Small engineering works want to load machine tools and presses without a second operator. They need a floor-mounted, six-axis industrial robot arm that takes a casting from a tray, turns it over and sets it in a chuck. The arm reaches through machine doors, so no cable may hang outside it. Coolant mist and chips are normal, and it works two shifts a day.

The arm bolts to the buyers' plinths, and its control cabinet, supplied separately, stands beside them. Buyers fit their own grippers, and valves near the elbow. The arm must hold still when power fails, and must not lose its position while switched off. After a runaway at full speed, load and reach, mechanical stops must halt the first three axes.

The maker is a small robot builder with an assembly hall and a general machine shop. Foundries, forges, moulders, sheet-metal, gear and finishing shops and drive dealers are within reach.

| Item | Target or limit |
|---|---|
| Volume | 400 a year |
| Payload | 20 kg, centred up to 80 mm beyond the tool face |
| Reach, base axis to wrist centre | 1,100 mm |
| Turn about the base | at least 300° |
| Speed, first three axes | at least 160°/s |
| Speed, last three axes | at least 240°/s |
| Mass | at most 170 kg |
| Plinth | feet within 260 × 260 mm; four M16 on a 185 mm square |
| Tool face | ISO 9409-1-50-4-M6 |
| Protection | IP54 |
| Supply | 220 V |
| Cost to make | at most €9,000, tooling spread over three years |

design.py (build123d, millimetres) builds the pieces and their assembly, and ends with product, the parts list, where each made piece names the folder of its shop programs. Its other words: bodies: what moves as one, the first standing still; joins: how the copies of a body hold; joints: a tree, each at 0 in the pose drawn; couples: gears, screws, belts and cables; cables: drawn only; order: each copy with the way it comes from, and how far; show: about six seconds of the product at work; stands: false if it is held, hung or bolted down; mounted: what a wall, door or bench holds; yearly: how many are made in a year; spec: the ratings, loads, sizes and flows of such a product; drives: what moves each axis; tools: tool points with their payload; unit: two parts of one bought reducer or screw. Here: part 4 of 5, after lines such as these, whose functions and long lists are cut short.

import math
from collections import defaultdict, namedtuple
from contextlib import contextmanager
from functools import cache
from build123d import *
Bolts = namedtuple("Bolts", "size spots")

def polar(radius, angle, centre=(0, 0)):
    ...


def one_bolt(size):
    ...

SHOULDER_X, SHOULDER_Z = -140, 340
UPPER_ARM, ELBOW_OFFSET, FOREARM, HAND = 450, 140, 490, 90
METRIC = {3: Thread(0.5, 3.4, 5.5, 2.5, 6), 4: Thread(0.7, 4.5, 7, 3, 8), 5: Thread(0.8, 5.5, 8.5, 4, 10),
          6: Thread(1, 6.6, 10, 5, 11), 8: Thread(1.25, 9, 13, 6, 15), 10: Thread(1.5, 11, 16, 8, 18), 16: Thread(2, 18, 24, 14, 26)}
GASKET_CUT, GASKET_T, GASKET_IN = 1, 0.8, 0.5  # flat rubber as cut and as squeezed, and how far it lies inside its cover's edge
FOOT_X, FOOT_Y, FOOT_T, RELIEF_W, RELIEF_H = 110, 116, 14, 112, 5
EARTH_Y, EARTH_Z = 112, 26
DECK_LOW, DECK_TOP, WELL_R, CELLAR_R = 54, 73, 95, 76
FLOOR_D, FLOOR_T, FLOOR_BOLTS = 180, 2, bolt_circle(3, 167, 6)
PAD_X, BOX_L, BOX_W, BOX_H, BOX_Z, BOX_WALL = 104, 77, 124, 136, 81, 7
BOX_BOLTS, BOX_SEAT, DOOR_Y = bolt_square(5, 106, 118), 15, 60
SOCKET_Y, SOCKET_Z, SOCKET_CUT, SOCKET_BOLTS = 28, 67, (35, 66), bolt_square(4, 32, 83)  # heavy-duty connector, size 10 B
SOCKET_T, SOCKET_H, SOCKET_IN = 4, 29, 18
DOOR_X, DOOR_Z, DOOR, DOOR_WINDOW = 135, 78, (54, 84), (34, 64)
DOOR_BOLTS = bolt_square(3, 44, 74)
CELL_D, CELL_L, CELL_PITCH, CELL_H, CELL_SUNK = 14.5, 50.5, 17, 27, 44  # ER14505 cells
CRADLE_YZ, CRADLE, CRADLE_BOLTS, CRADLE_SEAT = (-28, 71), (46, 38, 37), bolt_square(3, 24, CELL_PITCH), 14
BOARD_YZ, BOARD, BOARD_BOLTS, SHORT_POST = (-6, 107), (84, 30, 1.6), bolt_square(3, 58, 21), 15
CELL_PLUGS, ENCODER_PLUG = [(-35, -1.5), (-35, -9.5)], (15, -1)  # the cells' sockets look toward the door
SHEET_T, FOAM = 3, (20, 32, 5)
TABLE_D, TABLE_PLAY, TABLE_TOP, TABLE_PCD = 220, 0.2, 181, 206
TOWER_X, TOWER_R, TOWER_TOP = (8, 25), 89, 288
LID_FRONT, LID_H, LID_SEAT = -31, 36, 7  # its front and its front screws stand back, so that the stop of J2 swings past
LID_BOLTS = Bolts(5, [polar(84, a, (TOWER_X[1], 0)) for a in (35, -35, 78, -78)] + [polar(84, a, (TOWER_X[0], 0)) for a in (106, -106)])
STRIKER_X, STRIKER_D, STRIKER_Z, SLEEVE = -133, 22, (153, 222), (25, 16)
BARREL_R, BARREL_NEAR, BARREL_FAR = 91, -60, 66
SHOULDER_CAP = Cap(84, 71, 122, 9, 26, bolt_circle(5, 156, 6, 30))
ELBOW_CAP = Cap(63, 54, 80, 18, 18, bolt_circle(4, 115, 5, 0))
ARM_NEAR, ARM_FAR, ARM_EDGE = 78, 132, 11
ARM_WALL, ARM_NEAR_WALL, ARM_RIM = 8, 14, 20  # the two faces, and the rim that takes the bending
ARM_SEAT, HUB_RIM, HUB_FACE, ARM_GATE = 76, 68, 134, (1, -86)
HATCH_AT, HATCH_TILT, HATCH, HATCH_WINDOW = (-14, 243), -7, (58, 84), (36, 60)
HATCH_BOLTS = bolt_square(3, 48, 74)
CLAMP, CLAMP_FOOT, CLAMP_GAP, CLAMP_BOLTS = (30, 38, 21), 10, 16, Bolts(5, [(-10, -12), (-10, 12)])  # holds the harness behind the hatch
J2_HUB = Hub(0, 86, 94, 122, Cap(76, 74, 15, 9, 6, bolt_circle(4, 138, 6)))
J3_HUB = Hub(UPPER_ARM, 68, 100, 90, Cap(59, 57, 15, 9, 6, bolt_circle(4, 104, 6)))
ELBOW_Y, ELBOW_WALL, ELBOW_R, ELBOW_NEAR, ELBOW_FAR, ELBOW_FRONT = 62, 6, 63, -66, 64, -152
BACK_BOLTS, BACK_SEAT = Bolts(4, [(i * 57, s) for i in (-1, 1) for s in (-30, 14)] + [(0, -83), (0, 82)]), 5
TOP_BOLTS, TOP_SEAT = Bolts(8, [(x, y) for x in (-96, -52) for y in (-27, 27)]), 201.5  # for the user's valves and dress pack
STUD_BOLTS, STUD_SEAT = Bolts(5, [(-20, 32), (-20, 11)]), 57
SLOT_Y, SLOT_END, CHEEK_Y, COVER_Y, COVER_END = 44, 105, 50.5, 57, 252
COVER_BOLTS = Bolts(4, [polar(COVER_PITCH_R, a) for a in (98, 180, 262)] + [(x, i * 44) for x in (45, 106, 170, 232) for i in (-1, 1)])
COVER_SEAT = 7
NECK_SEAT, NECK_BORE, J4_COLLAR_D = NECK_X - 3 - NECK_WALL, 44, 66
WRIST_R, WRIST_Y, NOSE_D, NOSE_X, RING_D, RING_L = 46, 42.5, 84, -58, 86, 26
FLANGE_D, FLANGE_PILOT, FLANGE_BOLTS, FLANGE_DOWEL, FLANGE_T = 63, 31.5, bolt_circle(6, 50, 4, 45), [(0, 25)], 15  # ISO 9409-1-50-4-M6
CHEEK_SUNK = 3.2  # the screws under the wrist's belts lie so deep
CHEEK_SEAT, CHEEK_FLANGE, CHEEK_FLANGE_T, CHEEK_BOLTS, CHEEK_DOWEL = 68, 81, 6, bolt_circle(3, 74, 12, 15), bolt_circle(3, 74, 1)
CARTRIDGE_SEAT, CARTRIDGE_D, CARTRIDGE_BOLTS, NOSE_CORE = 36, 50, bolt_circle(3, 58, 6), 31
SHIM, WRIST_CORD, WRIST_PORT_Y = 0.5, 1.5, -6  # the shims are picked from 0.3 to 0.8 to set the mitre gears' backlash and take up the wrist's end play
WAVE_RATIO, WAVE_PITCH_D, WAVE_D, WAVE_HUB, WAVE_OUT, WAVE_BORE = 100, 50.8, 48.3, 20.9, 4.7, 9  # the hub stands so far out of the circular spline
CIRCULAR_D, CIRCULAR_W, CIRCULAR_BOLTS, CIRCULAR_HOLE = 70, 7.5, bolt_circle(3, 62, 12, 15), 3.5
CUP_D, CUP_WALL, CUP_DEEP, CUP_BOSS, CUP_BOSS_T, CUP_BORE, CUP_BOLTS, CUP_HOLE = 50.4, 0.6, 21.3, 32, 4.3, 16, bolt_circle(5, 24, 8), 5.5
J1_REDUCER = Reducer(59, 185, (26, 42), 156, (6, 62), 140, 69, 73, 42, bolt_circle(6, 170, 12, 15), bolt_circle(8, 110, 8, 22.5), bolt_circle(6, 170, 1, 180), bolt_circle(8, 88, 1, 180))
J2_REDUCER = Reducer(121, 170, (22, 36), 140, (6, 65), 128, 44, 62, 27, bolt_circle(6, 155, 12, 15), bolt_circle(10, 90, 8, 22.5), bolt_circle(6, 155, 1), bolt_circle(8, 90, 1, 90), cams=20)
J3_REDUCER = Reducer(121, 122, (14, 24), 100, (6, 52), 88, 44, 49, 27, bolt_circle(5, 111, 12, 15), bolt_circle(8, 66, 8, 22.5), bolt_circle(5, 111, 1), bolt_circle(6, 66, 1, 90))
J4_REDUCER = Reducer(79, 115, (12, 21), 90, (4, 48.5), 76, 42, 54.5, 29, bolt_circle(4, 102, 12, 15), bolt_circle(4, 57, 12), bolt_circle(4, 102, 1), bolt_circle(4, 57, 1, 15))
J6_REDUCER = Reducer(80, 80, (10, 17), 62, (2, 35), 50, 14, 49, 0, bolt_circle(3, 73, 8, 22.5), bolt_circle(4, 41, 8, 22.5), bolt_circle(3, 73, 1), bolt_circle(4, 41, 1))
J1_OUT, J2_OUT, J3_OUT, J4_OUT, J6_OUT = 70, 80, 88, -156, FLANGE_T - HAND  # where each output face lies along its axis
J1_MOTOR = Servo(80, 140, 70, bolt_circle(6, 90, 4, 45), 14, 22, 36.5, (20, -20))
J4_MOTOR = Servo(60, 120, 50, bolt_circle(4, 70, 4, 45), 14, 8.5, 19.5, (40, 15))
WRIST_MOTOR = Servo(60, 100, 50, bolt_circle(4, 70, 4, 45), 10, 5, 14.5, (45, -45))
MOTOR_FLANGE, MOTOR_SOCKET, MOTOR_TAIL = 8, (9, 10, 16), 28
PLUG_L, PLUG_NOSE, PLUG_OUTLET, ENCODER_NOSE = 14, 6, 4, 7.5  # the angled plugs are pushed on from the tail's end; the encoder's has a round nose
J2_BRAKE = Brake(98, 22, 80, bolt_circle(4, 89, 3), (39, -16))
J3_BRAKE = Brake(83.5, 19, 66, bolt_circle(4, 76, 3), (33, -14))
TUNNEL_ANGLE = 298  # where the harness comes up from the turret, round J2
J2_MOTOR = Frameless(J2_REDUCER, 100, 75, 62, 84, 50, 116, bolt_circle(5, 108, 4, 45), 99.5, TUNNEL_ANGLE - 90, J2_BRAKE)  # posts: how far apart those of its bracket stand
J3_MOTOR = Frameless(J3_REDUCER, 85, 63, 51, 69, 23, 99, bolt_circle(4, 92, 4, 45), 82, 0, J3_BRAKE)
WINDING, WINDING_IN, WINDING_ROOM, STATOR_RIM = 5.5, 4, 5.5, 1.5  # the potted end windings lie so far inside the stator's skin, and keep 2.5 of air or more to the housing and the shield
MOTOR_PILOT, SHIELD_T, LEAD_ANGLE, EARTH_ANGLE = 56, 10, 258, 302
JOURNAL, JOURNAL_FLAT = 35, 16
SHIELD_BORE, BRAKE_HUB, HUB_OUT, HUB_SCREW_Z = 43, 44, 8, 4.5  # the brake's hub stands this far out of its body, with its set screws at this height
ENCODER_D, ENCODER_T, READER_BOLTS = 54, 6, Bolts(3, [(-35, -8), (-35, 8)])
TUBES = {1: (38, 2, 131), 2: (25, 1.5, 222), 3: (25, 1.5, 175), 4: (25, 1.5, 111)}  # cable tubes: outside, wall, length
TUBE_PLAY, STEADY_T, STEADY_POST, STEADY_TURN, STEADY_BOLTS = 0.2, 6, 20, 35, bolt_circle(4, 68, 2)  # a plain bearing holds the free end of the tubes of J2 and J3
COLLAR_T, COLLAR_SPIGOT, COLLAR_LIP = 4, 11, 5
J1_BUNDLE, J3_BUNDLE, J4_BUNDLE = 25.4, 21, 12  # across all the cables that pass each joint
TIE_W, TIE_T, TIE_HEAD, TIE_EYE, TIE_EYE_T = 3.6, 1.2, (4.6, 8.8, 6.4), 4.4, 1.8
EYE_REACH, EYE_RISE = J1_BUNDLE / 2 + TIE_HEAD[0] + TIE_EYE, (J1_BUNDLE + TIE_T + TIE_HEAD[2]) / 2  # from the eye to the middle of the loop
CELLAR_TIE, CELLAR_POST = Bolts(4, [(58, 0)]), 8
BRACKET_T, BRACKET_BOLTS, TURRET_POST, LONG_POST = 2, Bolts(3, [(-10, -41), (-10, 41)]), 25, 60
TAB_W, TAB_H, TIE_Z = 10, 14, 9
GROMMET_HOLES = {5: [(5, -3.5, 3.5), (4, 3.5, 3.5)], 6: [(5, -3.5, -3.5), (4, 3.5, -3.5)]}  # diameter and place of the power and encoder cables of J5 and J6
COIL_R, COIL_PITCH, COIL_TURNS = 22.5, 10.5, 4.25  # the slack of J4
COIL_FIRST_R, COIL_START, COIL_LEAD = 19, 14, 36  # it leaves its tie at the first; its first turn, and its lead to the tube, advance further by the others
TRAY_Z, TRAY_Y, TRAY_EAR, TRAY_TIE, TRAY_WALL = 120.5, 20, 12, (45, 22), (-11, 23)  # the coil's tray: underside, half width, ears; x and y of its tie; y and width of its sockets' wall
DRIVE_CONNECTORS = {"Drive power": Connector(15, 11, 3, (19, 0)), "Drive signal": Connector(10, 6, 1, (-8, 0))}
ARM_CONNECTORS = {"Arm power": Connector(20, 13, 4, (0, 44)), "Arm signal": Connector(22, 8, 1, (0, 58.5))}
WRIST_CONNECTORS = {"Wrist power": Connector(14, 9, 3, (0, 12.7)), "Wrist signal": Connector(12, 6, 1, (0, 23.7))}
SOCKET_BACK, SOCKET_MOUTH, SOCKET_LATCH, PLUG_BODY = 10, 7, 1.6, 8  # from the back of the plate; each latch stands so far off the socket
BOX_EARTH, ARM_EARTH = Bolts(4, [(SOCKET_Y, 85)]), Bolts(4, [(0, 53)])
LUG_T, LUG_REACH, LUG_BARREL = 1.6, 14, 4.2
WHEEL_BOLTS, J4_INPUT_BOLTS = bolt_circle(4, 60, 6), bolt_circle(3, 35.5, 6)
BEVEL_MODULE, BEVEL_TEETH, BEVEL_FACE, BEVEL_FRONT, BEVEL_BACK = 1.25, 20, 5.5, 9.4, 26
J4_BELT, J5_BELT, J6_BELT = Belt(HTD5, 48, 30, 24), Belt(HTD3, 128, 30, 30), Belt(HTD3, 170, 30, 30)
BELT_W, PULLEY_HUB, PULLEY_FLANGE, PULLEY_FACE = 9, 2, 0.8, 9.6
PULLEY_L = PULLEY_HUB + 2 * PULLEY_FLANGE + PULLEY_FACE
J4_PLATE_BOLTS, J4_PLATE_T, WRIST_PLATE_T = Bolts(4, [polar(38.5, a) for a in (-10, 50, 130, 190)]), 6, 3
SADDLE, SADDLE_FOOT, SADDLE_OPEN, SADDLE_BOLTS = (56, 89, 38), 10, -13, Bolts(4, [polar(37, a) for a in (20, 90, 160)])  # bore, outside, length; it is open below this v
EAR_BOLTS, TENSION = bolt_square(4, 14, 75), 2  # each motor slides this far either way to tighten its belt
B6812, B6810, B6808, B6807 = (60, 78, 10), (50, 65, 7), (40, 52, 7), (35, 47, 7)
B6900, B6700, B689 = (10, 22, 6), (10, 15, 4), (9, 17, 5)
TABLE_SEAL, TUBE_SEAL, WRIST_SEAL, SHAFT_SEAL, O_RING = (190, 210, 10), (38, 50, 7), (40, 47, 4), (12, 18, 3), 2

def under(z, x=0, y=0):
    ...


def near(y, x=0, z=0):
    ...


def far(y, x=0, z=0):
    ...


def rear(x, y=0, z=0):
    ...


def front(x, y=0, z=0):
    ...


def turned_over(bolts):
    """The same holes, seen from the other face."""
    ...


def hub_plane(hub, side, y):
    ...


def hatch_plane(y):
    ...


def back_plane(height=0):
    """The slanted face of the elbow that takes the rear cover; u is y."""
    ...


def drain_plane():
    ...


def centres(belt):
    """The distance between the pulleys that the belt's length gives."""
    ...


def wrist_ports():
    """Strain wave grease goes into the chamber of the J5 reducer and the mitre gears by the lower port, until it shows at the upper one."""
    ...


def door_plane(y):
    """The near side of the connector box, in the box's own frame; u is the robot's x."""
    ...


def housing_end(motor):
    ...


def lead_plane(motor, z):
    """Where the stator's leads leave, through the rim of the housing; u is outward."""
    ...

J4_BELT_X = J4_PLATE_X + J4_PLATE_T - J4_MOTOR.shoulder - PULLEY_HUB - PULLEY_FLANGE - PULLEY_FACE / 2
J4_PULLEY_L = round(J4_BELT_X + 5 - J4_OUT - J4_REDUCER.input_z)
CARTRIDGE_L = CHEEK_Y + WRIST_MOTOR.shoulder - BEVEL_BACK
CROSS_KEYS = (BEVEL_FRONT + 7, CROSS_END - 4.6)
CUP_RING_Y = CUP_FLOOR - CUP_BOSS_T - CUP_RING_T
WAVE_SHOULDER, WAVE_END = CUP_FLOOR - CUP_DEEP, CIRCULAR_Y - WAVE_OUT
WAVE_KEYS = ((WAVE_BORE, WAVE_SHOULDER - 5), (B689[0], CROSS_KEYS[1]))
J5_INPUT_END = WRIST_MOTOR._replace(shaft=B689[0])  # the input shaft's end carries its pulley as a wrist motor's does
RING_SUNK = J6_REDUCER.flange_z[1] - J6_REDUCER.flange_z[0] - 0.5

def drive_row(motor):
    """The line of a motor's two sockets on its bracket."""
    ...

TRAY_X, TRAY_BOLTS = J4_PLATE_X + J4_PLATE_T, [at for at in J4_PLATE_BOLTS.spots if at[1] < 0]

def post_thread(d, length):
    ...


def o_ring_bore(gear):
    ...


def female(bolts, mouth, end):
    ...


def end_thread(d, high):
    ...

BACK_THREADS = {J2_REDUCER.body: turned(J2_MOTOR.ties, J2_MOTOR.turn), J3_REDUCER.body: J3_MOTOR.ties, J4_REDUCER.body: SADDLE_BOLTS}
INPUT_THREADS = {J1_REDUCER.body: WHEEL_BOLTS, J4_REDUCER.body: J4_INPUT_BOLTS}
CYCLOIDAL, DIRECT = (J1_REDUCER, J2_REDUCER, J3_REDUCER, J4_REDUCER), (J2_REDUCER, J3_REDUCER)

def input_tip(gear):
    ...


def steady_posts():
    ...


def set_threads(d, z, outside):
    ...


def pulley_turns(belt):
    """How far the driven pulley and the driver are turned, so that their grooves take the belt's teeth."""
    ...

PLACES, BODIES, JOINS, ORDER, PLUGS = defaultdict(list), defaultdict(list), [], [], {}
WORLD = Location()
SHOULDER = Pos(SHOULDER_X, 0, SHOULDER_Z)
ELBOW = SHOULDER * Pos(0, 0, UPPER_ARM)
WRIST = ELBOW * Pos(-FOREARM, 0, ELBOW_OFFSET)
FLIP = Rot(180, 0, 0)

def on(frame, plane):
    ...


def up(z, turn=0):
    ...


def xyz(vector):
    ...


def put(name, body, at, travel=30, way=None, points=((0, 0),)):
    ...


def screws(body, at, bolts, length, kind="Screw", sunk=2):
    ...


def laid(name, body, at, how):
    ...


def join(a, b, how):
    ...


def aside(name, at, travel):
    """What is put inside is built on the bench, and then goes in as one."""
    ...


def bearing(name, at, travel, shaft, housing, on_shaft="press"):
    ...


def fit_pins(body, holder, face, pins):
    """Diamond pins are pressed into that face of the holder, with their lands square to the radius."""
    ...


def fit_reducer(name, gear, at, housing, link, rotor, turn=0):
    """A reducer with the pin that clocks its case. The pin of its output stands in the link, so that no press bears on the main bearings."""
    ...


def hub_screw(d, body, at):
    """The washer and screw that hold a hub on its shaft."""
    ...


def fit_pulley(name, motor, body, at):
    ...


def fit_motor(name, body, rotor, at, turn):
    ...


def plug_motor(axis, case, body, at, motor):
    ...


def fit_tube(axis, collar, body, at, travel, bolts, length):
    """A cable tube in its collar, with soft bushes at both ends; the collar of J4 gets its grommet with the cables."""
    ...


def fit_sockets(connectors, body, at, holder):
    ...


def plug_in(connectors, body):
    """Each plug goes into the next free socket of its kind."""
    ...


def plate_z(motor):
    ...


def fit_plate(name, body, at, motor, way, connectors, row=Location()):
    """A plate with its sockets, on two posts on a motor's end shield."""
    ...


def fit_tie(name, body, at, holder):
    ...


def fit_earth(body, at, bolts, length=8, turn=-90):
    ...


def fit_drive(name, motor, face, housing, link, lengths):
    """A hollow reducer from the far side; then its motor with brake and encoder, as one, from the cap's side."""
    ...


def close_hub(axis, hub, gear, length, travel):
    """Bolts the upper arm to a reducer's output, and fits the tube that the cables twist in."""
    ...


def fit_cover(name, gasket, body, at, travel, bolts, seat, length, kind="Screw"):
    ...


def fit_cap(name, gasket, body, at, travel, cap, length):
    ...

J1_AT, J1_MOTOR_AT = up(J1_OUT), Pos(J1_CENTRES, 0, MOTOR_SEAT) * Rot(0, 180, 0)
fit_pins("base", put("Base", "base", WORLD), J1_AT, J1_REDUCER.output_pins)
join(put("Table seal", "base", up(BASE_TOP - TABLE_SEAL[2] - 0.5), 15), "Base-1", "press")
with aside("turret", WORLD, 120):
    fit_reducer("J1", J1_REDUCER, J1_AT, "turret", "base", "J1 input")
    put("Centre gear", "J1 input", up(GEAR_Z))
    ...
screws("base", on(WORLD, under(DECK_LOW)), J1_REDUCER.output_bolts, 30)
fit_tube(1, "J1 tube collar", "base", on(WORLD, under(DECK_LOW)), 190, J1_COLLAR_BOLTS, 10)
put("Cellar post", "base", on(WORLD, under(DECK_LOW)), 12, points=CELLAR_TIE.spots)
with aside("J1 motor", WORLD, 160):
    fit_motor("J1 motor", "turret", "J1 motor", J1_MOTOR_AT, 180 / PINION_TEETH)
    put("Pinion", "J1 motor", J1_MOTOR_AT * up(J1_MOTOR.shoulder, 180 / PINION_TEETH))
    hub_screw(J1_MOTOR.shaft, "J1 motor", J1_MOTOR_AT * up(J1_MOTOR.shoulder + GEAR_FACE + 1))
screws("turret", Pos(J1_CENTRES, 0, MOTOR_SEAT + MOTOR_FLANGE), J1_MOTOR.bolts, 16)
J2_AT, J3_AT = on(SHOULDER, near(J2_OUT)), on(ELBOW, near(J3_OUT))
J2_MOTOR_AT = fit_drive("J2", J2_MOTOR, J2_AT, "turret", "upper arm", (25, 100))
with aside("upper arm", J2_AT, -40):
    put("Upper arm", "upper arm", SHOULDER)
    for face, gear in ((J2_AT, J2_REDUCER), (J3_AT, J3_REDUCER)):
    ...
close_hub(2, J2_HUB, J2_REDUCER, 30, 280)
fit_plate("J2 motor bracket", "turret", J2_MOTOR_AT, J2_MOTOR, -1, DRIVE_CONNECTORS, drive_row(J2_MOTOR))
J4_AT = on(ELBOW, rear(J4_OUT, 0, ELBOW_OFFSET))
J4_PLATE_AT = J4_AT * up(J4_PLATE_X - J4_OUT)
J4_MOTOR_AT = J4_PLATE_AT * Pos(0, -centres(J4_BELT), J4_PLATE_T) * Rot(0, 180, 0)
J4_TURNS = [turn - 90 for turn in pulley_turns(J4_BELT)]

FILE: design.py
with aside("elbow", J3_AT, 40):
    put("Elbow housing", "elbow", ELBOW)
    put("Grease plug", "elbow", on(ELBOW, drain_plane()), 10)
    J3_MOTOR_AT = fit_drive("J3", J3_MOTOR, J3_AT, "elbow", "upper arm", (20, 70))
    with aside("J4 reducer", J4_AT, -110):
        fit_reducer("J4", J4_REDUCER, J4_AT, "elbow", "forearm", "J4 input", J4_TURNS[0])
        put("J4 hollow pulley", "J4 input", J4_AT * up(J4_REDUCER.input_z, J4_TURNS[0]))
        screws("J4 input", J4_AT * up(J4_REDUCER.input_z + J4_PULLEY_L, J4_TURNS[0]), J4_INPUT_BOLTS, 35)
        put("J4 motor saddle", "elbow", J4_AT * up(J4_REDUCER.body_z[1]), 45)
        screws("elbow", J4_AT * up(J4_REDUCER.body_z[1] + SADDLE_FOOT + 2), SADDLE_BOLTS, 20, sunk=SADDLE[2] - SADDLE_FOOT)
    screws("elbow", J4_AT * up(J4_REDUCER.flange_z[0]) * FLIP, J4_REDUCER.case_bolts, 20)
    with aside("J4 motor", J4_AT, 160):
        fit_motor("J4 motor", "elbow", "J4 motor", J4_MOTOR_AT, 180 - J4_TURNS[1])
        put("J4 motor plate", "elbow", J4_PLATE_AT, -30)
        screws("elbow", J4_MOTOR_AT * up(J4_PLATE_T), J4_MOTOR.bolts, 14)
        fit_pulley("Pulley 5M", J4_MOTOR, "J4 motor", J4_MOTOR_AT * up(J4_MOTOR.shoulder, 180 - J4_TURNS[1]))
    laid("J4 belt", "elbow", J4_AT * up(J4_BELT_X - J4_OUT, -90), "wound")  # each belt is slipped over its pulleys while the motor is slid in
    screws("elbow", J4_PLATE_AT * up(J4_PLATE_T), Bolts(J4_PLATE_BOLTS.size, [at for at in J4_PLATE_BOLTS.spots if at not in TRAY_BOLTS]), 14)
close_hub(3, J3_HUB, J3_REDUCER, 25, 220)
fit_plate("J3 motor bracket", "elbow", J3_MOTOR_AT, J3_MOTOR, -1, DRIVE_CONNECTORS, drive_row(J3_MOTOR))

# The forearm is screwed to J4 through the fork. Its harness is drawn in from the elbow, motor plugs first, and the split grommet closes round it.
COLLAR_AT, TRAY_AT = on(WRIST, front(NECK_SEAT)), ELBOW * up(TRAY_Z)
with aside("forearm", J4_AT, -20):
    fit_pins("forearm", put("Forearm", "forearm", WRIST), J4_AT, J4_REDUCER.output_pins)
fit_tube(4, "J4 tube collar", "forearm", COLLAR_AT, 490, J4_REDUCER.output_bolts, 25)
with aside("coil tray", J4_AT, 130):
    fit_sockets(WRIST_CONNECTORS, "elbow", on(TRAY_AT, near(TRAY_WALL[0] + BRACKET_T, TRAY_TIE[0])), put("Coil tray", "elbow", TRAY_AT))
screws("elbow", J4_PLATE_AT * up(J4_PLATE_T + BRACKET_T), Bolts(J4_PLATE_BOLTS.size, TRAY_BOLTS), 16)
join(put("Grommet", "forearm", COLLAR_AT * up(COLLAR_T), 8), "J4 tube collar-1", "press")
fit_tie("Coil tie", "elbow", on(TRAY_AT, Plane((*TRAY_TIE, BRACKET_T + J4_BUNDLE / 2), (0, 0, 1), (0, 1, 0))), "Coil tray-1")
join(put("Access plug", "forearm", on(WRIST, rear(SLOT_END)), -40), "Forearm-1", "press")

# The wrist: the cup of J5 from the far side and then its wave generator from the near side, J6 from the front, the bevel cartridge from the near side
J5_AT, J6_AT, CROSS_AT = on(WRIST, far(0)), on(WRIST, rear(J6_OUT)), on(WRIST, near(0)) * up(0, pulley_turns(J6_BELT)[0])
J5_INPUT_AT = J5_AT * up(0, pulley_turns(J5_BELT)[0])
J6_TURN = pulley_turns(J6_BELT)[0] + 180 / BEVEL_TEETH
with aside("wrist", J6_AT, -110):
    put("Wrist body", "wrist", WRIST)
    put("J5 circular spline", "wrist", J5_AT * up(WAVE_SHOULDER) * FLIP, -30)
    screws("wrist", J5_AT * up(WAVE_SHOULDER), CIRCULAR_BOLTS, 14)
    bearing("Bearing 6812", J5_AT * up(WRIST_Y - B6812[2]), 15, ("forearm", "Cup carrier-1"), ("wrist", "Wrist body-1"), "glue")
with aside("J5 cup", J5_AT, 50):
    carrier = put("Cup carrier", "forearm", J5_AT)
    fit_pins("forearm", carrier, on(J5_AT, under(CHEEK_Y)), turned_over(CHEEK_DOWEL))
    put("J5 flexspline", "forearm", J5_AT * up(WAVE_SHOULDER) * FLIP, 30)
    put("Cup ring", "forearm", J5_AT, -35)
    screws("forearm", J5_AT * up(CUP_RING_Y) * FLIP, CUP_BOLTS, 20)
    bearing("Bearing 6700", J5_AT * up(CUP_RING_Y), -25, ("J5 input", "J5 input shaft-1"), ("forearm", "Cup ring-1"))
    put("J5 input shaft", "J5 input", J5_INPUT_AT, 45)
    bearing("Bearing 689", J5_AT * up(CHEEK_Y), 20, ("J5 input", "J5 input shaft-1"), ("forearm", carrier))
    for d, z in WAVE_KEYS:
        put("Key", "J5 input", on(J5_INPUT_AT, rear(d / 2 - 1.8, 0, z)), 5)
    fit_pulley("J5 input pulley", J5_INPUT_END, "J5 input", J5_INPUT_AT * up(CHEEK_Y + B689[2]))
screws("forearm", J5_AT * up(CHEEK_Y + CHEEK_FLANGE_T - CHEEK_SUNK), CHEEK_BOLTS, 8)
put("J5 wave generator", "J5 input", J5_INPUT_AT * up(WAVE_SHOULDER) * FLIP, 90)
hub_screw(WAVE_BORE, "J5 input", J5_INPUT_AT * up(WAVE_END) * FLIP)
put("Nose shim", "wrist", on(WRIST, front(NOSE_X + SHIM)), 10)
with aside("J6 reducer", J6_AT, -60):
    fit_reducer("J6", J6_REDUCER, J6_AT, "wrist", "flange", "J6 input", J6_TURN)
    put("Mitre gear", "J6 input", J6_AT * up(-J6_OUT, J6_TURN) * FLIP, -25)
    hub_screw(B6900[0], "J6 input", J6_AT * up(-J6_OUT - BEVEL_FRONT))
RING_AT, FLANGE_AT = on(WRIST, front(J6_OUT + J6_REDUCER.flange_z[0] + RING_SUNK)), on(WRIST, front(J6_OUT))
put("Nose ring", "wrist", RING_AT)
screws("wrist", RING_AT * up(RING_L - 4), J6_REDUCER.case_bolts, 30)
with aside("tool flange", FLANGE_AT, 30):
    fit_pins("flange", put("Tool flange", "flange", FLANGE_AT), J6_AT, J6_REDUCER.output_pins)
screws("flange", FLANGE_AT * up(FLANGE_T - 8), J6_REDUCER.output_bolts, 16)
CARTRIDGE_AT = on(WRIST, near(-BEVEL_BACK))
put("Cartridge O-ring", "wrist", on(WRIST, near(SHIM + WRIST_CORD / 2 - CARTRIDGE_SEAT)), 25)
put("Cartridge shim", "wrist", on(WRIST, near(SHIM - CARTRIDGE_SEAT)), 25)
with aside("bevel cartridge", CROSS_AT, 70):
    put("Bevel cartridge", "wrist", CARTRIDGE_AT)
    bearing("Bearing 6900", CARTRIDGE_AT, -10, ("cross shaft", "Cross shaft-1"), ("wrist", "Bevel cartridge-1"))
    put("Cross shaft", "cross shaft", CROSS_AT, 60)
    join(put("Shaft seal", "wrist", CARTRIDGE_AT * up(CARTRIDGE_L - B6900[2] - 1) * FLIP, -25), "Bevel cartridge-1", "press")
    bearing("Bearing 6900", CARTRIDGE_AT * up(CARTRIDGE_L - B6900[2]), 20, ("cross shaft", "Cross shaft-1"), ("wrist", "Bevel cartridge-1"))
    put("Key", "cross shaft", on(CROSS_AT, rear(B6900[0] / 2 - 1.8)), 5, points=[(0, z) for z in CROSS_KEYS])
    put("Mitre gear", "cross shaft", CROSS_AT, -25)
    hub_screw(B6900[0], "cross shaft", CROSS_AT * up(BEVEL_FRONT) * FLIP)
    fit_pulley("Pulley 3M", WRIST_MOTOR, "cross shaft", CROSS_AT * up(BEVEL_BACK + CARTRIDGE_L))
screws("wrist", on(WRIST, near(3.5 - WRIST_Y)), CARTRIDGE_BOLTS, 10)
bearing("Bearing 6808", on(WRIST, near(B6808[2] - CHEEK_Y)), 30, ("wrist", "Bevel cartridge-1"), ("forearm", "Bearing cap-1"))
with aside("bearing cap", CROSS_AT, 30):
    put("Bearing cap", "forearm", on(WRIST, near(-CHEEK_Y)))
    put("Bearing shim", "forearm", on(WRIST, near(-CHEEK_Y)), -12)
screws("forearm", on(WRIST, near(CHEEK_SUNK - CHEEK_FLANGE_T - CHEEK_Y)), CHEEK_BOLTS, 8)
join(put("Wrist seal", "forearm", on(WRIST, far(-CHEEK_Y - WRIST_SEAL[2] - 1)), -20), "Bearing cap-1", "press")
for port in wrist_ports():
    put("Grease plug", "wrist", on(WRIST, port), 10)

# The two wrist motors lie across the forearm, each with its belt under a cover
for axis, side, way, belt in ((5, far, 1, J5_BELT), (6, near, -1, J6_BELT)):
    name, seat, turn = f"J{axis}", on(WRIST, side(way * CHEEK_Y, centres(belt))), pulley_turns(belt)[1]
    with aside(f"{name} motor", seat, 115):
        fit_motor("Wrist motor", "forearm", f"{name} motor", seat, turn)
        put("Wrist motor plate", "forearm", seat)
        screws("forearm", seat * up(WRIST_PLATE_T), WRIST_MOTOR.bolts, 10)
        fit_pulley("Pulley 3M", WRIST_MOTOR, f"{name} motor", seat * up(WRIST_MOTOR.shoulder, turn))
    laid(f"{name} belt", "forearm", on(WRIST, side(way * (CHEEK_Y + WRIST_MOTOR.shoulder + PULLEY_L - PULLEY_FLANGE - PULLEY_FACE / 2))), "wound")
    screws("forearm", seat * up(WRIST_PLATE_T), EAR_BOLTS, 10)
    plug_motor(axis, f"Wrist motor case-{axis - 4}", "forearm", seat, WRIST_MOTOR)  # through the window in the other cheek

# The base's harness is drawn in from the cellar and the arm's from the shoulder; then they are tied and plugged in
put("Eye tie", "base", on(WORLD, under(DECK_LOW - CELLAR_POST)) * Pos(*CELLAR_TIE.spots[0]) * up(0, -90), 45)
screws("base", on(WORLD, under(DECK_LOW - CELLAR_POST - TIE_EYE_T)), CELLAR_TIE, 6)
fit_tie("Turret tie", "turret", up(TABLE_TOP + TURRET_POST + TIE_Z), "Tie bracket-1")
plug_motor(1, "J1 motor case-1", "turret", J1_MOTOR_AT, J1_MOTOR)
fit_plate("Shoulder plate", "turret", J2_MOTOR_AT, J2_MOTOR, 1, ARM_CONNECTORS)
fit_earth("upper arm", on(SHOULDER, far(J2_HUB.wall)), ARM_EARTH)
for name, body, at, motor in (("J2", "turret", J2_MOTOR_AT, J2_MOTOR), ("J3", "elbow", J3_MOTOR_AT, J3_MOTOR)):
    fit_tie("Arm tie", body, at * up(plate_z(motor) + TIE_Z, 90), f"{name} motor bracket-1")
    plug_in(DRIVE_CONNECTORS, body)
plug_in(ARM_CONNECTORS, "turret")
plug_motor(4, "J4 motor case-1", "elbow", J4_MOTOR_AT, J4_MOTOR)
plug_in(WRIST_CONNECTORS, "elbow")

# Battery board, earth lead, connector box and sockets
PAD_AT, CRADLE_AT, BOARD_AT = (on(WORLD, rear(PAD_X, *at)) for at in ((0, BOX_Z), CRADLE_YZ, BOARD_YZ))
BOX_AT = PAD_AT * up(GASKET_T)
DOOR_AT, SOCKETS = on(BOX_AT, door_plane(DOOR_Y)), [(way * SOCKET_Y, SOCKET_Z - BOX_Z) for way in (1, -1)]
put("Short post", "base", BOARD_AT, 10, points=BOARD_BOLTS.spots)

put("Battery board", "base", BOARD_AT * up(SHORT_POST))
screws("base", BOARD_AT * up(SHORT_POST + BOARD[2]), BOARD_BOLTS, 6)
put("Battery cradle", "base", CRADLE_AT)
screws("base", CRADLE_AT * up(CRADLE_SEAT), CRADLE_BOLTS, 20, sunk=CRADLE[2] - CRADLE_SEAT)
fit_earth("base", on(WORLD, rear(PAD_X)), BOX_EARTH)
fit_cover("Connector box", "Box gasket", "base", PAD_AT, 50, BOX_BOLTS, BOX_SEAT, 25)
put("Power inlet", "base", BOX_AT * up(BOX_L), points=SOCKETS[:1])
put("Socket", "base", BOX_AT * up(BOX_L), points=SOCKETS[1:])
screws("base", BOX_AT * up(BOX_L + SOCKET_T), Bolts(4, [(x + u, y + v) for x, y in SOCKETS for u, v in SOCKET_BOLTS.spots]), 10)
put("Cell", "base", on(CRADLE_AT, front(CELL_SUNK - CRADLE[0] / 2, 0, CELL_H)), 60, points=[(way * CELL_PITCH / 2, 0) for way in (-1, 1)])
put("Door gasket", "base", DOOR_AT, 10)
with aside("battery door", DOOR_AT, 10):  # its pad presses the cells into their beds
    door = put("Battery door", "base", DOOR_AT * up(GASKET_T))
    join(put("Foam pad", "base", DOOR_AT * Pos(PAD_X + CELL_H - DOOR_X - GASKET_T, CRADLE_YZ[1] - DOOR_Z, GASKET_T - FOAM[2]), -10), door, "glue")
screws("base", DOOR_AT * up(GASKET_T + SHEET_T), DOOR_BOLTS, 10, "Button screw")
put("Washer M6", "base", on(WORLD, near(-EARTH_Y, 0, EARTH_Z)), 8)
screws("base", on(WORLD, near(-EARTH_Y - 1.6, 0, EARTH_Z)), one_bolt(6), 12)

# The covers go on
fit_cover("Floor plate", "Floor gasket", "base", on(WORLD, under(RELIEF_H)), 10, FLOOR_BOLTS, FLOOR_T, 8, "Button screw")
fit_cover("Turret lid", "Lid gasket", "turret", up(TOWER_TOP), 40, LID_BOLTS, LID_SEAT, 16)
fit_cap("Shoulder cap", "Shoulder gasket", "turret", on(SHOULDER, near(BARREL_NEAR)), 60, SHOULDER_CAP, 35)
fit_cap("Elbow cap", "Elbow gasket", "elbow", on(ELBOW, near(ELBOW_NEAR)), 20, ELBOW_CAP, 25)
for name, hub in (("Lower hub", J2_HUB), ("Upper hub", J3_HUB)):
    fit_cap(f"{name} cover", f"{name} gasket", "upper arm", on(SHOULDER, hub_plane(hub, far, HUB_FACE)), 20, hub.cover, 12)
CLAMP_AT = on(SHOULDER, far(ARM_FAR - ARM_WALL, *HATCH_AT))
with aside("cable clamp", CLAMP_AT, -60):  # its pad presses the harness against the wall
    clamp = put("Cable clamp", "upper arm", CLAMP_AT)
    join(put("Foam pad", "upper arm", CLAMP_AT * Pos(CLAMP_FOOT / 2, 0, -CLAMP_GAP), 20), clamp, "glue")
screws("upper arm", CLAMP_AT * up(ARM_WALL), CLAMP_BOLTS, 20)
fit_cover("Arm hatch", "Hatch gasket", "upper arm", on(SHOULDER, hatch_plane(ARM_SEAT)), 10, HATCH_BOLTS, SHEET_T, 10, "Button screw")
fit_cover("Rear cover", "Rear gasket", "elbow", on(ELBOW, back_plane()), 50, BACK_BOLTS, BACK_SEAT, 12)
screws("elbow", on(ELBOW, back_plane(GASKET_T + STUD_SEAT)), STUD_BOLTS, 8)
screws("elbow", ELBOW * up(TOP_SEAT), TOP_BOLTS, 12, "Button screw")
for frame in (WRIST, WRIST * FLIP):
    put("Forearm gasket", "forearm", on(frame, far(COVER_Y)), 20)
    put("Forearm cover", "forearm", frame * Pos(0, GASKET_T), 20, on(frame, far(0)))
    screws("forearm", on(frame, far(COVER_Y + GASKET_T + COVER_SEAT)), COVER_BOLTS, 14)


# ---- The harness. One bundle runs through the hollow joints, and each motor's two cables leave it on the way.
# It is made in three sections, which part at the shoulder cap and under the rear cover: the base's, the arm's and the forearm's. Their plugs pass through the tubes.
# Each joint's range twists it by 360 degrees a metre at most: J1 over 475 mm, in the tube and a loop round the cellar; J2 over 480 and J3 over 390, laid untwisted in the middle of the range.
# At J4 the four cables are set into a coil, which winds and unwinds by an eighth: 740 mm or more lie free between its tie and the grommet.
# Each cable: its diameter, and its place across the bundle.
POWER = {1: (7, 0, 9), 2: (7, 0, -9), 3: (6, 3.1, -3.1), 4: (5, 3.1, 3.1), 5: (5, -3.1, 3.1), 6: (5, -3.1, -3.1)}
SIGNAL = {1: (4, 7.2, -7.8), 2: (4, -7.2, -7.8), 3: (4, 8.1, -2.1), 4: (4, 8.1, 2.1), 5: (4, -8.1, -2.1), 6: (4, -8.1, 2.1)}
EARTH = (3, -0.2, 0.2)
COILED = {5: [(2.3, 2.6), (-2.3, 2.1)], 6: [(2.3, -2.6), (-2.3, -2.1)]}  # outward, and along the coil
BUNDLE_R, BEND, TUNNEL_Z, RING_R, ARM_LANE, ELBOW_LANE = 21.5, 3.05, 242, 65, 117.5, -38  # BEND: the least radius, in diameters
CELLAR_LOOP, RISE_R = [(78, EYE_REACH), (46, EYE_REACH), (14, 53), (-51, 53), (-51, -53), (0, -53)], 30.5
CELLAR_Z, INSERT_X = DECK_LOW - CELLAR_POST - EYE_RISE, PAD_X + GASKET_T + BOX_L - SOCKET_IN
Station = namedtuple("Station", "body point heading across")


def spot(frame, x=0, y=0, z=0):
    return (frame * Pos(x, y, z)).position


def bends(body, corners, radius, across=Vector(0, 0, 0)):
    """Stations along straight runs with round corners."""
    points = [Vector(corner) for corner in corners]
    heading = (points[1] - points[0]).normalized()
    stations = [Station(body, points[0], heading, across)]
    for here, following in zip(points[1:], points[2:]):
        angle = heading.get_angle(following - here)
        axis = Axis((0, 0, 0), heading.cross(following - here))
        inward = axis.direction.cross(heading) * radius
        centre = here - heading * radius * math.tan(math.radians(angle / 2)) + inward
        for turn in (0, angle / 2, angle) if angle > 50 else (0, angle):
            stations.append(Station(body, centre - inward.rotate(axis, turn), heading.rotate(axis, turn), across.rotate(axis, turn)))
        _, _, heading, across = stations[-1]
    return stations + [Station(body, points[-1], heading, across)]


def cable(d, colour, stations):
    kept = [now for before, now in zip([None] + stations, stations) if not before or (now.point - before.point).length > 1]
    return {"d": d, "finish": f"{colour} rubber", "through": [[s.body, xyz(s.point), xyz(s.heading)] for s in kept[:-1] + stations[-1:]]}


def in_barrel(angle, radius, y):
    x, z = polar(radius, angle, (SHOULDER_X, SHOULDER_Z))
    return x, y, z


def jog(start, end, heading):
    """The corners of two opposite arcs between parallel headings."""
    lead = (end - start).length ** 2 / (4 * (end - start).dot(heading))
    return [start, start + heading * lead, end - heading * lead, end]


def beside(station, u, v):
    return station._replace(point=station.point + station.across * u + station.heading.cross(station.across) * v)


def along(stations, u, v):
    return [beside(station, u, v) for station in stations]


def onward(run, corners, d):
    """A cable leaves the bundle, and goes on round these corners."""
    return run + bends(run[-1].body, [run[-1].point, *corners], BEND * d)


def socket_back(connectors, k, copy=0, u=0, v=0):
    return spot(PLACES[f"{list(connectors)[k]} socket"][copy], u, v, -SOCKET_BACK)


def plug_top(connectors, k, copy=0, u=0, height=0):
    return spot(PLACES[f"{list(connectors)[k]} plug"][copy], u, 0, PLUG_BODY + height)


def servo_outlet(axis, k, lead):
    """The last two corners of a cable that ends in a servo motor's plug."""
    return [spot(PLUGS[axis, k], MOTOR_SOCKET[0] / 2 + out, 0, PLUG_OUTLET) for out in (lead, 0)]


@cache
def through_j1():
    x, foot = Vector(1, 0, 0), (0, -RISE_R - 0.3, CELLAR_Z)
    base = bends("base", [(*corner, CELLAR_Z) for corner in CELLAR_LOOP] + [foot], BUNDLE_R + 0.5, Vector(0, 1, 0))
    base += bends("base", [foot, (0, 0, CELLAR_Z), (0, 0, CELLAR_Z + RISE_R + 3)], RISE_R, x)
    return base + [Station("turret", Vector(0, 0, TABLE_TOP + TURRET_POST + TAB_H), Vector(0, 0, 1), x)]


@cache
def to_shoulder(k):
    """From the turret's tie through the tunnel to the power socket (0) or the signal socket (1) of the arm."""
    start, end = through_j1()[-1], socket_back(ARM_CONNECTORS, k)
    corners = [start.point, (0, 0, TUNNEL_Z), (in_barrel(TUNNEL_ANGLE, 111, 0)[0], 0, TUNNEL_Z), in_barrel(TUNNEL_ANGLE, RING_R, 0)]
    return bends("turret", corners + jog(Vector(in_barrel(TUNNEL_ANGLE, RING_R, end.Y + 42)), end, Vector(0, -1, 0))[1:], BUNDLE_R, start.across)


@cache
def through_arm(k):
    """From the arm's plug through J2 and up the upper arm, and on through J3 to its tie."""
    x, start, over = Vector(1, 0, 0), plug_top(ARM_CONNECTORS, k), plug_top(ARM_CONNECTORS, k, height=BUNDLE_R + 0.1)
    arch = bends("turret", [start, over, in_barrel(0, 0, over.Y), spot(J2_MOTOR_AT, z=plate_z(J2_MOTOR))], BUNDLE_R, to_shoulder(k)[-1].across)
    clamped = [spot(SHOULDER, HATCH_AT[0] + CLAMP_FOOT / 2 + 0.5, ARM_LANE, HATCH_AT[1] + way * CLAMP[1]) for way in (-1, 1)]
    arm = bends("upper arm", [spot(SHOULDER, y=J2_HUB.wall - 4), spot(SHOULDER, y=ARM_LANE), *clamped, spot(ELBOW, y=ARM_LANE), spot(ELBOW, y=J3_HUB.wall - 8)], BUNDLE_R, x)
    return arch + arm + [Station("elbow", spot(J3_MOTOR_AT, z=plate_z(J3_MOTOR) + TAB_H), Vector(0, -1, 0), x)]


@cache
def round_elbow_cap():
    mouth_y = J3_OUT - plate_z(J3_MOTOR) - TAB_H
    turn_y, height = mouth_y - BUNDLE_R - 2, 2 * BUNDLE_R + 0.5
    return bends("elbow", [spot(ELBOW, 0, *at) for at in ((mouth_y, 0), (turn_y, 0), (turn_y, height), (ELBOW_LANE, height), (ELBOW_LANE, height + BUNDLE_R + 1.5))], BUNDLE_R, Vector(1, 0, 0))


def coil_point(t, u, v):
    """The point of a cable that lies t turns from the coil's tie; over one more unit of t it winds in to the axis of J4."""
    ease = lambda s: 0 if s < 0 else 1 if s > 1 else s * s * (3 - 2 * s)
    last, early = max(t - COIL_TURNS, 0), 1 - ease(2 * t - 0.5)
    turns, inward, radius = t - last + (1 - (1 - last) ** 2) / 2, ease(last), COIL_R + (COIL_FIRST_R - COIL_R) * early
    centre = TRAY_TIE[1] * early, (TRAY_Z + BRACKET_T + J4_BUNDLE / 2 + radius) * (1 - inward) + ELBOW_OFFSET * inward
    x = TRAY_TIE[0] - COIL_PITCH * (turns - 0.5 if t > 1 else t * t / 2) - COIL_START * ease(t) - COIL_LEAD * last ** 2
    outward, aside_j4 = polar(radius * (1 - inward) + u, 360 * turns - 90, centre), polar(v * math.sin(inward * math.pi / 2), 360 * turns)
    return spot(ELBOW, x + v * math.cos(inward * math.pi / 2), outward[0] + aside_j4[0], outward[1] + aside_j4[1])


def coil(u, v):
    places = [k / 8 for k in range(round(8 * (COIL_TURNS + 1)) + 1)]
    return [Station("elbow", coil_point(t, u, v), (coil_point(t + 0.001, u, v) - coil_point(max(t - 0.001, 0), u, v)).normalized(), None) for t in places]


def from_socket(y, z, run, d):
    first = run[0].point
    return bends("base", [(INSERT_X, y, z), (INSERT_X - 14, y, z), first + (14, 0, 0), first], 3.1 * d) + run


def base_cable(axis, k, pin, d, u, v):
    """From the connector box to the motor of J1 or J2, or to the arm's socket; k = 0 for power, 1 for an encoder."""
    run = from_socket(*pin, along(through_j1(), u, v), d)
    start = run[-1].point
    if axis == 1:
        over, outlet = servo_outlet(axis, k, BEND * d + 1)
        return onward(run, jog(start, Vector(over.X, over.Y, over.Z - BEND * d - 1), Vector(0, 0, 1))[1:3] + [over, outlet], d)
    if axis == 2:
        angle, height, way = (TUNNEL_ANGLE + 16, 259, -1) if k == 0 else (TUNNEL_ANGLE - 14, 233, 1)
        bend_x, turn_z = in_barrel(angle, 125, 0)[0] + 10 * k, plate_z(J2_MOTOR) + SOCKET_MOUTH + PLUG_BODY + BEND * d + 0.2
        corners = [(start.X, start.Y, height), (bend_x, start.Y, height + 2 * k), in_barrel(angle, RING_R, start.Y)]
        corners += jog(Vector(in_barrel(angle, RING_R, BARREL_NEAR - 15)), spot(J2_MOTOR_AT, way * 41, 48, plate_z(J2_MOTOR) - 10), Vector(0, -1, 0))[1:3]
        return onward(run, corners + [spot(J2_MOTOR_AT, way * a, b, turn_z) for a, b in ((41, 48), (24, -16))] + [plug_top(DRIVE_CONNECTORS, k, height=h) for h in (BEND * d + 0.2, 0)], d)
    return run + along(to_shoulder(k), u, v)


def arm_cable(axis, k, d, u, v):
    """From the arm's plug to the motor of J3 or J4, or to the forearm's socket."""
    run = along(through_arm(k) + round_elbow_cap() * (axis > 3), u, v)
    start, upward = run[-1].point, Vector(0, 0, 1)
    if axis == 3:
        over = plug_top(DRIVE_CONNECTORS, k, 1, height=19 + 8 * k)
        return onward(run, [(start.X, over.Y, start.Z), over, plug_top(DRIVE_CONNECTORS, k, 1)], d)
    if axis == 4:
        over, outlet = servo_outlet(axis, k, BEND * d + 0.1)
        return onward(run, [(start.X, start.Y, over.Z), over - (BEND * d + 4.2, 0, 0), over, outlet], d)
    outer = v < 0
    over, end = (plug_top(WRIST_CONNECTORS, k, u=(d + 0.2) * (outer - 0.5), height=h) for h in (BEND * d + 0.1 + (d + 0.2) * outer, 0))
    return onward(run, jog(start + (0, 0, 8), Vector(start.X, over.Y, over.Z - 16), upward)[1:3] + [(start.X, over.Y, over.Z), over, end], d)


def forearm_cable(axis, k, d):
    """From its socket on the tray round the coil, and through J4 to a wrist motor."""
    turns, (over, outlet) = coil(*COILED[axis][k]), servo_outlet(axis, k, 14)
    run = bends("elbow", jog(socket_back(WRIST_CONNECTORS, k, u=COILED[axis][k][1], v=-1), turns[0].point, Vector(0, 1, 0)), BEND * d) + turns
    run += along([Station("forearm", spot(PLACES["Grommet"][0], z=z), Vector(-1, 0, 0), Vector(0, 1, 0)) for z in (-COLLAR_LIP - 5, 4)], *GROMMET_HOLES[axis][k][1:])
    return onward(run, [run[-1].point - (14, 0, 0)] + [(spot(WRIST, COVER_END).X, over.Y, over.Z)] * (axis == 5) + [over, outlet], d)


def motor_leads(copy, body, at, motor):
    """The flying leads of a frameless motor: phases, earth and brake to its power socket, thermistor and encoder to its signal socket."""
    end, axial = housing_end(motor), at.z_axis.direction
    back, lid = end + SHIELD_T + motor.brake.thick, end + SHIELD_T + motor.brake.thick + HUB_OUT
    socket = lambda k, u, v=0: socket_back(DRIVE_CONNECTORS, k, copy, u, v)
    from_stator = lambda v, to: [spot(on(at, lead_plane(motor, end - WINDING_ROOM)), -0.5, v)] + jog(spot(on(at, lead_plane(motor, back - 2)), -0.5, v), to, axial)[1:]
    lug, reader = PLACES["Ring terminal"][copy], socket(1, -2.5)
    rise, row = spot(lug, LUG_REACH + 8, 0, LUG_BARREL / 2), drive_row(motor).position.Y
    earth = [spot(lug, LUG_REACH, 0, LUG_BARREL / 2), rise] + jog(rise + axial * 8, socket(0, 4, -3), axial)[1:]
    encoder = [spot(at, READER_BOLTS.spots[0][0], v, lid) for v in (-12, row)] + [reader - axial * (plate_z(motor) - SOCKET_BACK - lid), reader]
    leads = [(4.5, "orange", from_stator(2, socket(0, -3))), (2.5, "yellow", earth), (2.5, "black", jog(spot(at, *motor.brake.terminal, back + 4), socket(0, 4, 3), axial)),
             (2, "white", from_stator(-3, socket(1, 2.5))), (4, "green", encoder)]
    return [cable(d, colour, bends(body, corners, BEND * d)) for d, colour, corners in leads]


def earth_leads():
    """From the power inlet to the base; and, as the bundle's core, by the arm's power connector to the upper arm, which carries no motor that would earth it."""
    d, u, v = EARTH
    arm, box = ([spot(at, LUG_REACH + way, 0, LUG_BARREL / 2) for way in (10, 0)] for at in PLACES["Ring terminal"][-2:])
    run = along(through_arm(0)[:[station.body for station in through_arm(0)].index("upper arm") + 1], u, v)
    return [cable(d, "yellow", stations) for stations in (bends("base", [(INSERT_X, box[0].Y, box[0].Z)] + box, BEND * d),
            from_socket(SOCKET_Y, CELLAR_Z + 26, along(through_j1() + to_shoulder(0), u, v), d), onward(run, [run[-1].point + (0, 29, 0)] + arm, d))]


def battery_leads():
    leads, height = [], SHORT_POST + BOARD[2]
    for cell, (u, v), reach in zip(PLACES["Cell"], CELL_PLUGS, (11, 7.5)):
        start, plug = spot(cell, z=CELL_L - 3.5) + (CELL_D / 2, 0, 0), spot(BOARD_AT, u - 6.25, v, height + 2.5)
        leads.append([start, start + (reach, 0, 0), (start.X + reach, start.Y, plug.Z), (plug.X, start.Y, plug.Z), plug])
    leads.append([(INSERT_X - way, -SOCKET_Y, SOCKET_Z + 22) for way in (0, 12)] + [spot(BOARD_AT, *ENCODER_PLUG, height + h) for h in (22, 7)])
    return [cable(2, "red", bends("base", corners, 6.1)) for corners in leads]


def harness():
    cables = []
    for k, (family, colour, way) in enumerate(((POWER, "orange", 1), (SIGNAL, "green", -1))):
        pins = [(way * SOCKET_Y + y, z) for z in (CELLAR_Z + 11, CELLAR_Z + 19) for y in (-9, 0, 9)]
        for (axis, (d, u, v)), pin in zip(sorted(family.items(), key=lambda item: item[1][1]), pins):
            cables.append(cable(d, colour, base_cable(axis, k, pin, d, u, v)))
            cables += [cable(d, colour, arm_cable(axis, k, d, u, v))] if axis > 2 else []
            cables += [cable(d, colour, forearm_cable(axis, k, d))] if axis > 4 else []
    return cables + motor_leads(0, "turret", J2_MOTOR_AT, J2_MOTOR) + motor_leads(1, "elbow", J3_MOTOR_AT, J3_MOTOR) + earth_leads() + battery_leads()


def copies(name, shape):
    return [at * shape for at in PLACES[name]]


def made(material, finish, *names):
    return {name: {"folder": name.lower().replace(" ", "_"), "material": material, "finish": finish} for name in names}


def bought(what, material, finish, grams, threads=(), **words):
    return {"bought": what, "material": material, "finish": finish, "grams": grams, **({"threads": list(threads)} if threads else {}), **words}


def reducer(name, gear, what, grams):
    back, inside = BACK_THREADS.get(gear.body), INPUT_THREADS.get(gear.body)
    threads = {"case": female(back, gear.body_z[1], gear.body_z[1] - 10.5) if back else (), "output": female(gear.output_bolts, 0, 2 * gear.output_bolts.size + 3),
               "input": female(inside, gear.input_z, gear.input_z - 10.5) if inside else () if gear.bore else end_thread(WRIST_MOTOR.shaft, input_tip(gear))}
    return {f"{name} reducer {part}": bought(what, "steel", "dark grey steel", weight, threads[part]) for part, weight in zip(threads, grams)}


def servo(name, motor, what, grams):
    what = f"AC servo motor {what}, 220 V, 3000 rpm (5000 at most), with 24 V brake and multi-turn absolute encoder; shaft end and flange holes to order"
    return {f"{name} motor case": bought(what, "aluminium", "black paint", grams[0], () if motor == J1_MOTOR else female(motor.bolts, 0, -MOTOR_FLANGE)),
            f"{name} motor shaft": bought(what, "steel", "bright steel", grams[1], end_thread(motor.shaft, motor.reach))}


def pair(name, what, material, finish, **grams):
    return {f"{name} {part}": bought(what, material, finish, weight) for part, weight in grams.items()}


def brake_pair(name, brake, torque, grams):
    what = f"hollow spring-applied brake {torque} N m, 24 V, bore {JOURNAL}, {brake.d:g} x {brake.thick}"
    return {f"{name} brake body": bought(what, "steel", "zinc steel", grams[0], female(READER_BOLTS, brake.thick, brake.thick - 10) + female(steady_posts(), brake.thick, brake.thick - 10)),
            f"{name} brake disc": bought(what, "steel", "dark grey steel", grams[1], set_threads(4, brake.thick + HUB_SCREW_Z, BRAKE_HUB))}


def connector_pair(name, contacts, rating, grams):
    what = f"keyed wire-to-wire connector, {contacts} crimp contacts, {rating}"
    return {f"{name} socket": bought(f"panel socket of a {what}, snap-in", "pa66", "white plastic", grams), f"{name} plug": bought(f"plug of a {what}, with latch", "pa66", "white plastic", grams)}


def belt_piece(belt, grams):
    return bought(f"timing belt round-tooth {belt.profile.pitch} mm, {BELT_W} wide, endless, {belt.teeth * belt.profile.pitch} long, {belt.teeth} teeth", "rubber", "black rubber", grams, flexible=True)


def standoff(d, length, grams):
    stud = [{"male": True, "d": d, "pitch": METRIC[d].pitch, "from": [0, 0, 0], "to": [0, 0, -2 * d]}]
    return bought(f"male-female hexagon standoff M{d} x {length} + {2 * d}, {METRIC[d].head} across flats, steel", "steel", "zinc steel", grams, stud + female(one_bolt(d), length, length - post_thread(d, length)))


def hinge(name, carrier, body, at, span=None):
    return {"name": name, "type": "hinge", "on": carrier, "moves": body, "at": xyz(at.position), "axis": xyz(at.z_axis.direction), **({"range": list(span)} if span else {})}


def geared(name, gear, follower, axis, sign=-1):
    return {"follows": follower, "drive": axis, "ratio": sign * gear.ratio, "between": [f"{name} reducer input-1", f"{name} reducer output-1"], "unit": True}


def drive(axis, motor, rated, peak, speed, **words):
    return {"joint": axis, "by": motor, "rated": rated, "peak": peak, "speed": speed, "brake": True, **words}


ORANGE, BUFFER = "#f2a23c paint", "#f2a23c rubber"
CONNECTOR = "heavy-duty bulkhead housing, size 10 B, two levers, with coding pins and a {} crimp insert of 42 contacts and earth, 250 V 10 A"
CUP_SET = f"strain wave reducer, cup component set 20, {WAVE_RATIO} to 1, 40 N m"
ENCODER = "multi-turn absolute ring encoder 54 x 35, 5 V, battery-backed"
PICK, LIFTED, PLACE = {"J2": -48, "J3": 8, "J5": -50}, {"J2": -12, "J3": 12, "J5": -90}, {"J2": -35, "J3": 20, "J5": -30}

product = {
    "name": "Six-axis industrial robot arm",
    "yearly": 400,
    "pieces": {
        **made("ductile iron", ORANGE, "Base", "Turret", "Upper arm"),
        **made("aluminium A356", ORANGE, "Elbow housing", "Forearm", "Wrist body", "Connector box", "Turret lid", "Shoulder cap", "Elbow cap", "Rear cover", "Forearm cover", "Lower hub cover", "Upper hub cover"),
        **made("ductile iron", "grey steel", "Turntable"),
        **made("case-hardening steel 16MnCr5", "dark grey steel", "Centre gear", "Pinion"),
        **made("aluminium 6061-T6", "aluminium", "J2 motor housing", "J3 motor housing", "J2 end shield", "J3 end shield", "J1 tube collar", "Hub tube collar", "J4 tube collar", "J4 hollow pulley", "Cable clamp",
               "J4 motor saddle", "J4 motor plate"),
        **made("steel C45", "bright steel", "J2 rotor shaft", "J3 rotor shaft", "Cross shaft", "Bevel cartridge", "Bearing cap", "Tool flange", "Cup carrier", "Cup ring", "J5 input shaft"),
        **made("steel C45", "blackened steel", "Nose ring"),
        **made("structural steel S355", ORANGE, "Striker"),
        **made("stainless steel 304", "stainless steel", "J1 cable tube", "J2 cable tube", "J3 cable tube", "J4 cable tube", "Cartridge shim", "Nose shim", "Bearing shim"),
        **made("mild steel S235", ORANGE, "J2 stop", "J3 stop", "J2 buffer", "J3 buffer"),
        **made("mild steel S235", "zinc steel", "Floor plate", "Wrist motor plate", "Tie bracket", "J2 motor bracket", "J3 motor bracket", "Shoulder plate", "Coil tray"),
        **made("aluminium 5052-H32", ORANGE, "Arm hatch", "Battery door"),
        **made("rubber NBR", "black rubber", "Hatch gasket", "Door gasket", "Box gasket", "Floor gasket", "Lid gasket", "Shoulder gasket", "Elbow gasket",
               "Lower hub gasket", "Upper hub gasket", "Rear gasket", "Forearm gasket"),
        **made("rubber NBR", BUFFER, "J2 buffer pad", "J3 buffer pad"),
        **made("acetal (POM)", "black plastic", "Battery cradle", "Tube steady"),
        **made("FR4", "green plastic", "Battery board"),
        **reducer("J1", J1_REDUCER, "hollow cycloidal reducer, 59 to 1, 420 N m, with seals and main bearings for 1850 N m of tilt", (3500, 4900, 1000)),

        **reducer("J2", J2_REDUCER, "hollow cycloidal reducer, 121 to 1, 495 N m, with splined input, seals and main bearings for 1500 N m of tilt", (3000, 4900, 300)),
        **reducer("J3", J3_REDUCER, "hollow cycloidal reducer, 121 to 1, 190 N m, with splined input, seals and main bearings for 650 N m of tilt", (1300, 1700, 200)),
        **reducer("J4", J4_REDUCER, "hollow cycloidal reducer, 79 to 1, 100 N m, with seals and main bearings for 550 N m of tilt", (1250, 1050, 250)),
        "J5 circular spline": bought(CUP_SET, "cast iron", "grey steel", 95),
        "J5 flexspline": bought(CUP_SET, "alloy steel", "bright steel", 45),
        "J5 wave generator": bought(CUP_SET, "bearing steel", "bright steel", 105),
        **reducer("J6", J6_REDUCER, "strain wave gear unit size 17, 80 to 1, 22 N m, sealed, with input shaft and crossed roller bearing", (450, 400, 60)),
        **servo("J1", J1_MOTOR, "1 kW, 3.2 N m, flange 80", (2500, 700)),
        **servo("J4", J4_MOTOR, "400 W, 1.27 N m, flange 60", (1400, 300)),
        **servo("Wrist", WRIST_MOTOR, "200 W, 0.64 N m, flange 60", (1080, 220)),
        **pair("J2 motor", "frameless torque motor 100 x 50, bore 62, 7.5 N m at 9.5 A, 4000 rpm on 220 V, potted, with thermistor and flying leads", "steel and copper", "copper", stator=1450, rotor=480),
        **pair("J3 motor", "frameless torque motor 85 x 23, bore 51, 2.4 N m at 3.5 A, 4500 rpm on 220 V, potted, with thermistor and flying leads", "steel and copper", "copper", stator=520, rotor=180),
        **pair("Bearing 6812", "thin section bearing 60 x 78 x 10, radial, sealed, C3, 11.4 kN", "bearing steel", "ground steel", inner=48, outer=56),
        **pair("Bearing 6810", "thin section bearing 50 x 65 x 7, radial, sealed, C3, 6.4 kN", "bearing steel", "ground steel", inner=24, outer=28),
        **pair("Bearing 6808", "thin section bearing 40 x 52 x 7, radial, sealed, C3, 3.4 kN", "bearing steel", "ground steel", inner=15, outer=17),
        **pair("Bearing 6807", "thin section bearing 35 x 47 x 7, radial, sealed, C3, 3.2 kN", "bearing steel", "ground steel", inner=13, outer=15),
        **pair("Bearing 689", "ball bearing 9 x 17 x 5, sealed, 1.33 kN", "bearing steel", "ground steel", inner=1.8, outer=2.6),
        **pair("Bearing 6700", "ball bearing 10 x 15 x 4, open, 0.85 kN", "bearing steel", "ground steel", inner=0.8, outer=1.1),
        "Bearing 6900 inner": {"bought": "BEARING 6900"},
        "Bearing 6900 outer": {"bought": "BEARING 6900"},
        **brake_pair("J2", J2_BRAKE, 10, (880, 100)),
        **brake_pair("J3", J3_BRAKE, 5, (520, 60)),
        "Encoder ring": bought(ENCODER, "steel", "bright steel", 55, set_threads(3, HUB_OUT + ENCODER_T / 2, ENCODER_D)),
        "Encoder reader": bought(ENCODER, "aluminium", "black plastic", 8),
        "Pulley 3M": bought("timing pulley HTD 3M, 30 teeth, 9 mm belt, bore 10, keyway", "aluminium", "aluminium", 15),
        "J5 input pulley": bought("timing pulley HTD 3M, 30 teeth, 9 mm belt, bore 9, keyway", "aluminium", "aluminium", 15),
        "Pulley 5M": bought("timing pulley HTD 5M, 24 teeth, 9 mm belt, bore 14, keyway", "aluminium", "aluminium", 25),
        "J4 belt": belt_piece(J4_BELT, 8),
        "J5 belt": belt_piece(J5_BELT, 8),
        "J6 belt": belt_piece(J6_BELT, 10),
        "Mitre gear": bought("mitre gear, module 1.25, 20 teeth, bore 10, keyway, hardened and ground", "hardened steel", "ground steel", 32),
        "Key": bought("parallel key DIN6885 A 3 x 3 x 8, steel C45", "steel C45", "bright steel", 0.5),
        **{name: bought("rotary shaft seal {} x {} x {}, type A, nbr".format(*seal), "rubber", "black rubber", grams)
           for name, seal, grams in (("Table seal", TABLE_SEAL, 110), ("Tube seal", TUBE_SEAL, 11), ("Wrist seal", WRIST_SEAL, 3), ("Shaft seal", SHAFT_SEAL, 0.6))},
        **{f"J{n} O-ring": {"bought": f"ORING {o_ring_bore(gear):g}x{O_RING}"} for n, gear in enumerate(CYCLOIDAL, 1)},
        "Cartridge O-ring": {"bought": f"ORING {CARTRIDGE_D}x{WRIST_CORD}"},
        "Striker sleeve": bought(f"polyurethane sleeve {SLEEVE[0]} x {SLEEVE[1]}, for a pin of {STRIKER_D}, 90 Shore A", "rubber", BUFFER, 3),
        **{f"Dowel {d}": {"bought": f"ISO2338 {d}x{2 * d}"} for d in (6, 12)},
        **{f"Diamond pin {d}": bought(f"diamond locating pin {d} x {2 * d}, hardened and ground, shank m6, head f7", "hardened steel", "ground steel", grams)
           for d, grams in ((3, 0.25), (4, 0.6), (5, 1.1), (6, 2), (8, 4.6))},
        **{f"Set screw {size}": {"bought": f"ISO4026 {size}"} for size in ("M3x8", "M4x6")},
        "Access plug": bought("ribbed blanking plug for a hole of 69 to 71, 5.5 deep, nbr", "rubber", "black rubber", 16),
        "Grease plug": {"bought": "ISO4026 M6x8"},
        "Steady post": standoff(4, STEADY_POST, 6),
        "Turret post": standoff(3, TURRET_POST, 4),
        "Cellar post": standoff(4, CELLAR_POST, 2),
        "Short post": standoff(3, SHORT_POST, 3),
        "Long post": standoff(3, LONG_POST, 11),
        **{f"Tube bush {d}": bought(f"push-on end bush for tube {d} x {wall}, soft", "TPE", "black rubber", 1) for d, wall, _ in TUBES.values()},
        **{f"Collar bush {d}": bought(f"flanged cable bush for a bore of {d - wall:g}, soft", "TPE", "black rubber", 1) for d, wall, _ in TUBES.values()},
        "Grommet": bought("split cable grommet for a bore of 23.5, two cables of 5 and two of 4, nbr", "rubber", "black rubber", 3),
        **{name: bought("nylon cable tie, 3.6 wide, drawn round the harness and a tab", "pa66", "white plastic", 0.6) for name in ("Turret tie", "Arm tie", "Coil tie")},
        "Eye tie": bought("nylon cable tie, 3.6 wide, with an eye for an M4 screw, drawn round the harness", "pa66", "white plastic", 0.8),
        "Ring terminal": bought("bare ring terminal 2.5 mm2, M4", "copper, tinned", "tin", 1.2),
        "Washer M4": bought("large or penny washer ISO7093 M4, 12 x 1, zinc steel", "steel", "zinc steel", 0.8),
        "Washer M5": bought("large or penny washer M5, 20 x 1.2, zinc steel", "steel", "zinc steel", 2.7),
        "Washer M6": {"bought": "ISO7089 M6"},
        "Power inlet": bought(CONNECTOR.format("male"), "aluminium", ORANGE, 210),
        "Socket": bought(CONNECTOR.format("female"), "aluminium", ORANGE, 210),
        "Motor plug": bought("keyed angled plug for the servo motor's power socket, square, with latch", "pa66", "black plastic", 3),
        "Encoder plug": bought("keyed angled plug for the servo motor's encoder socket, round, with latch", "pa66", "black plastic", 3),
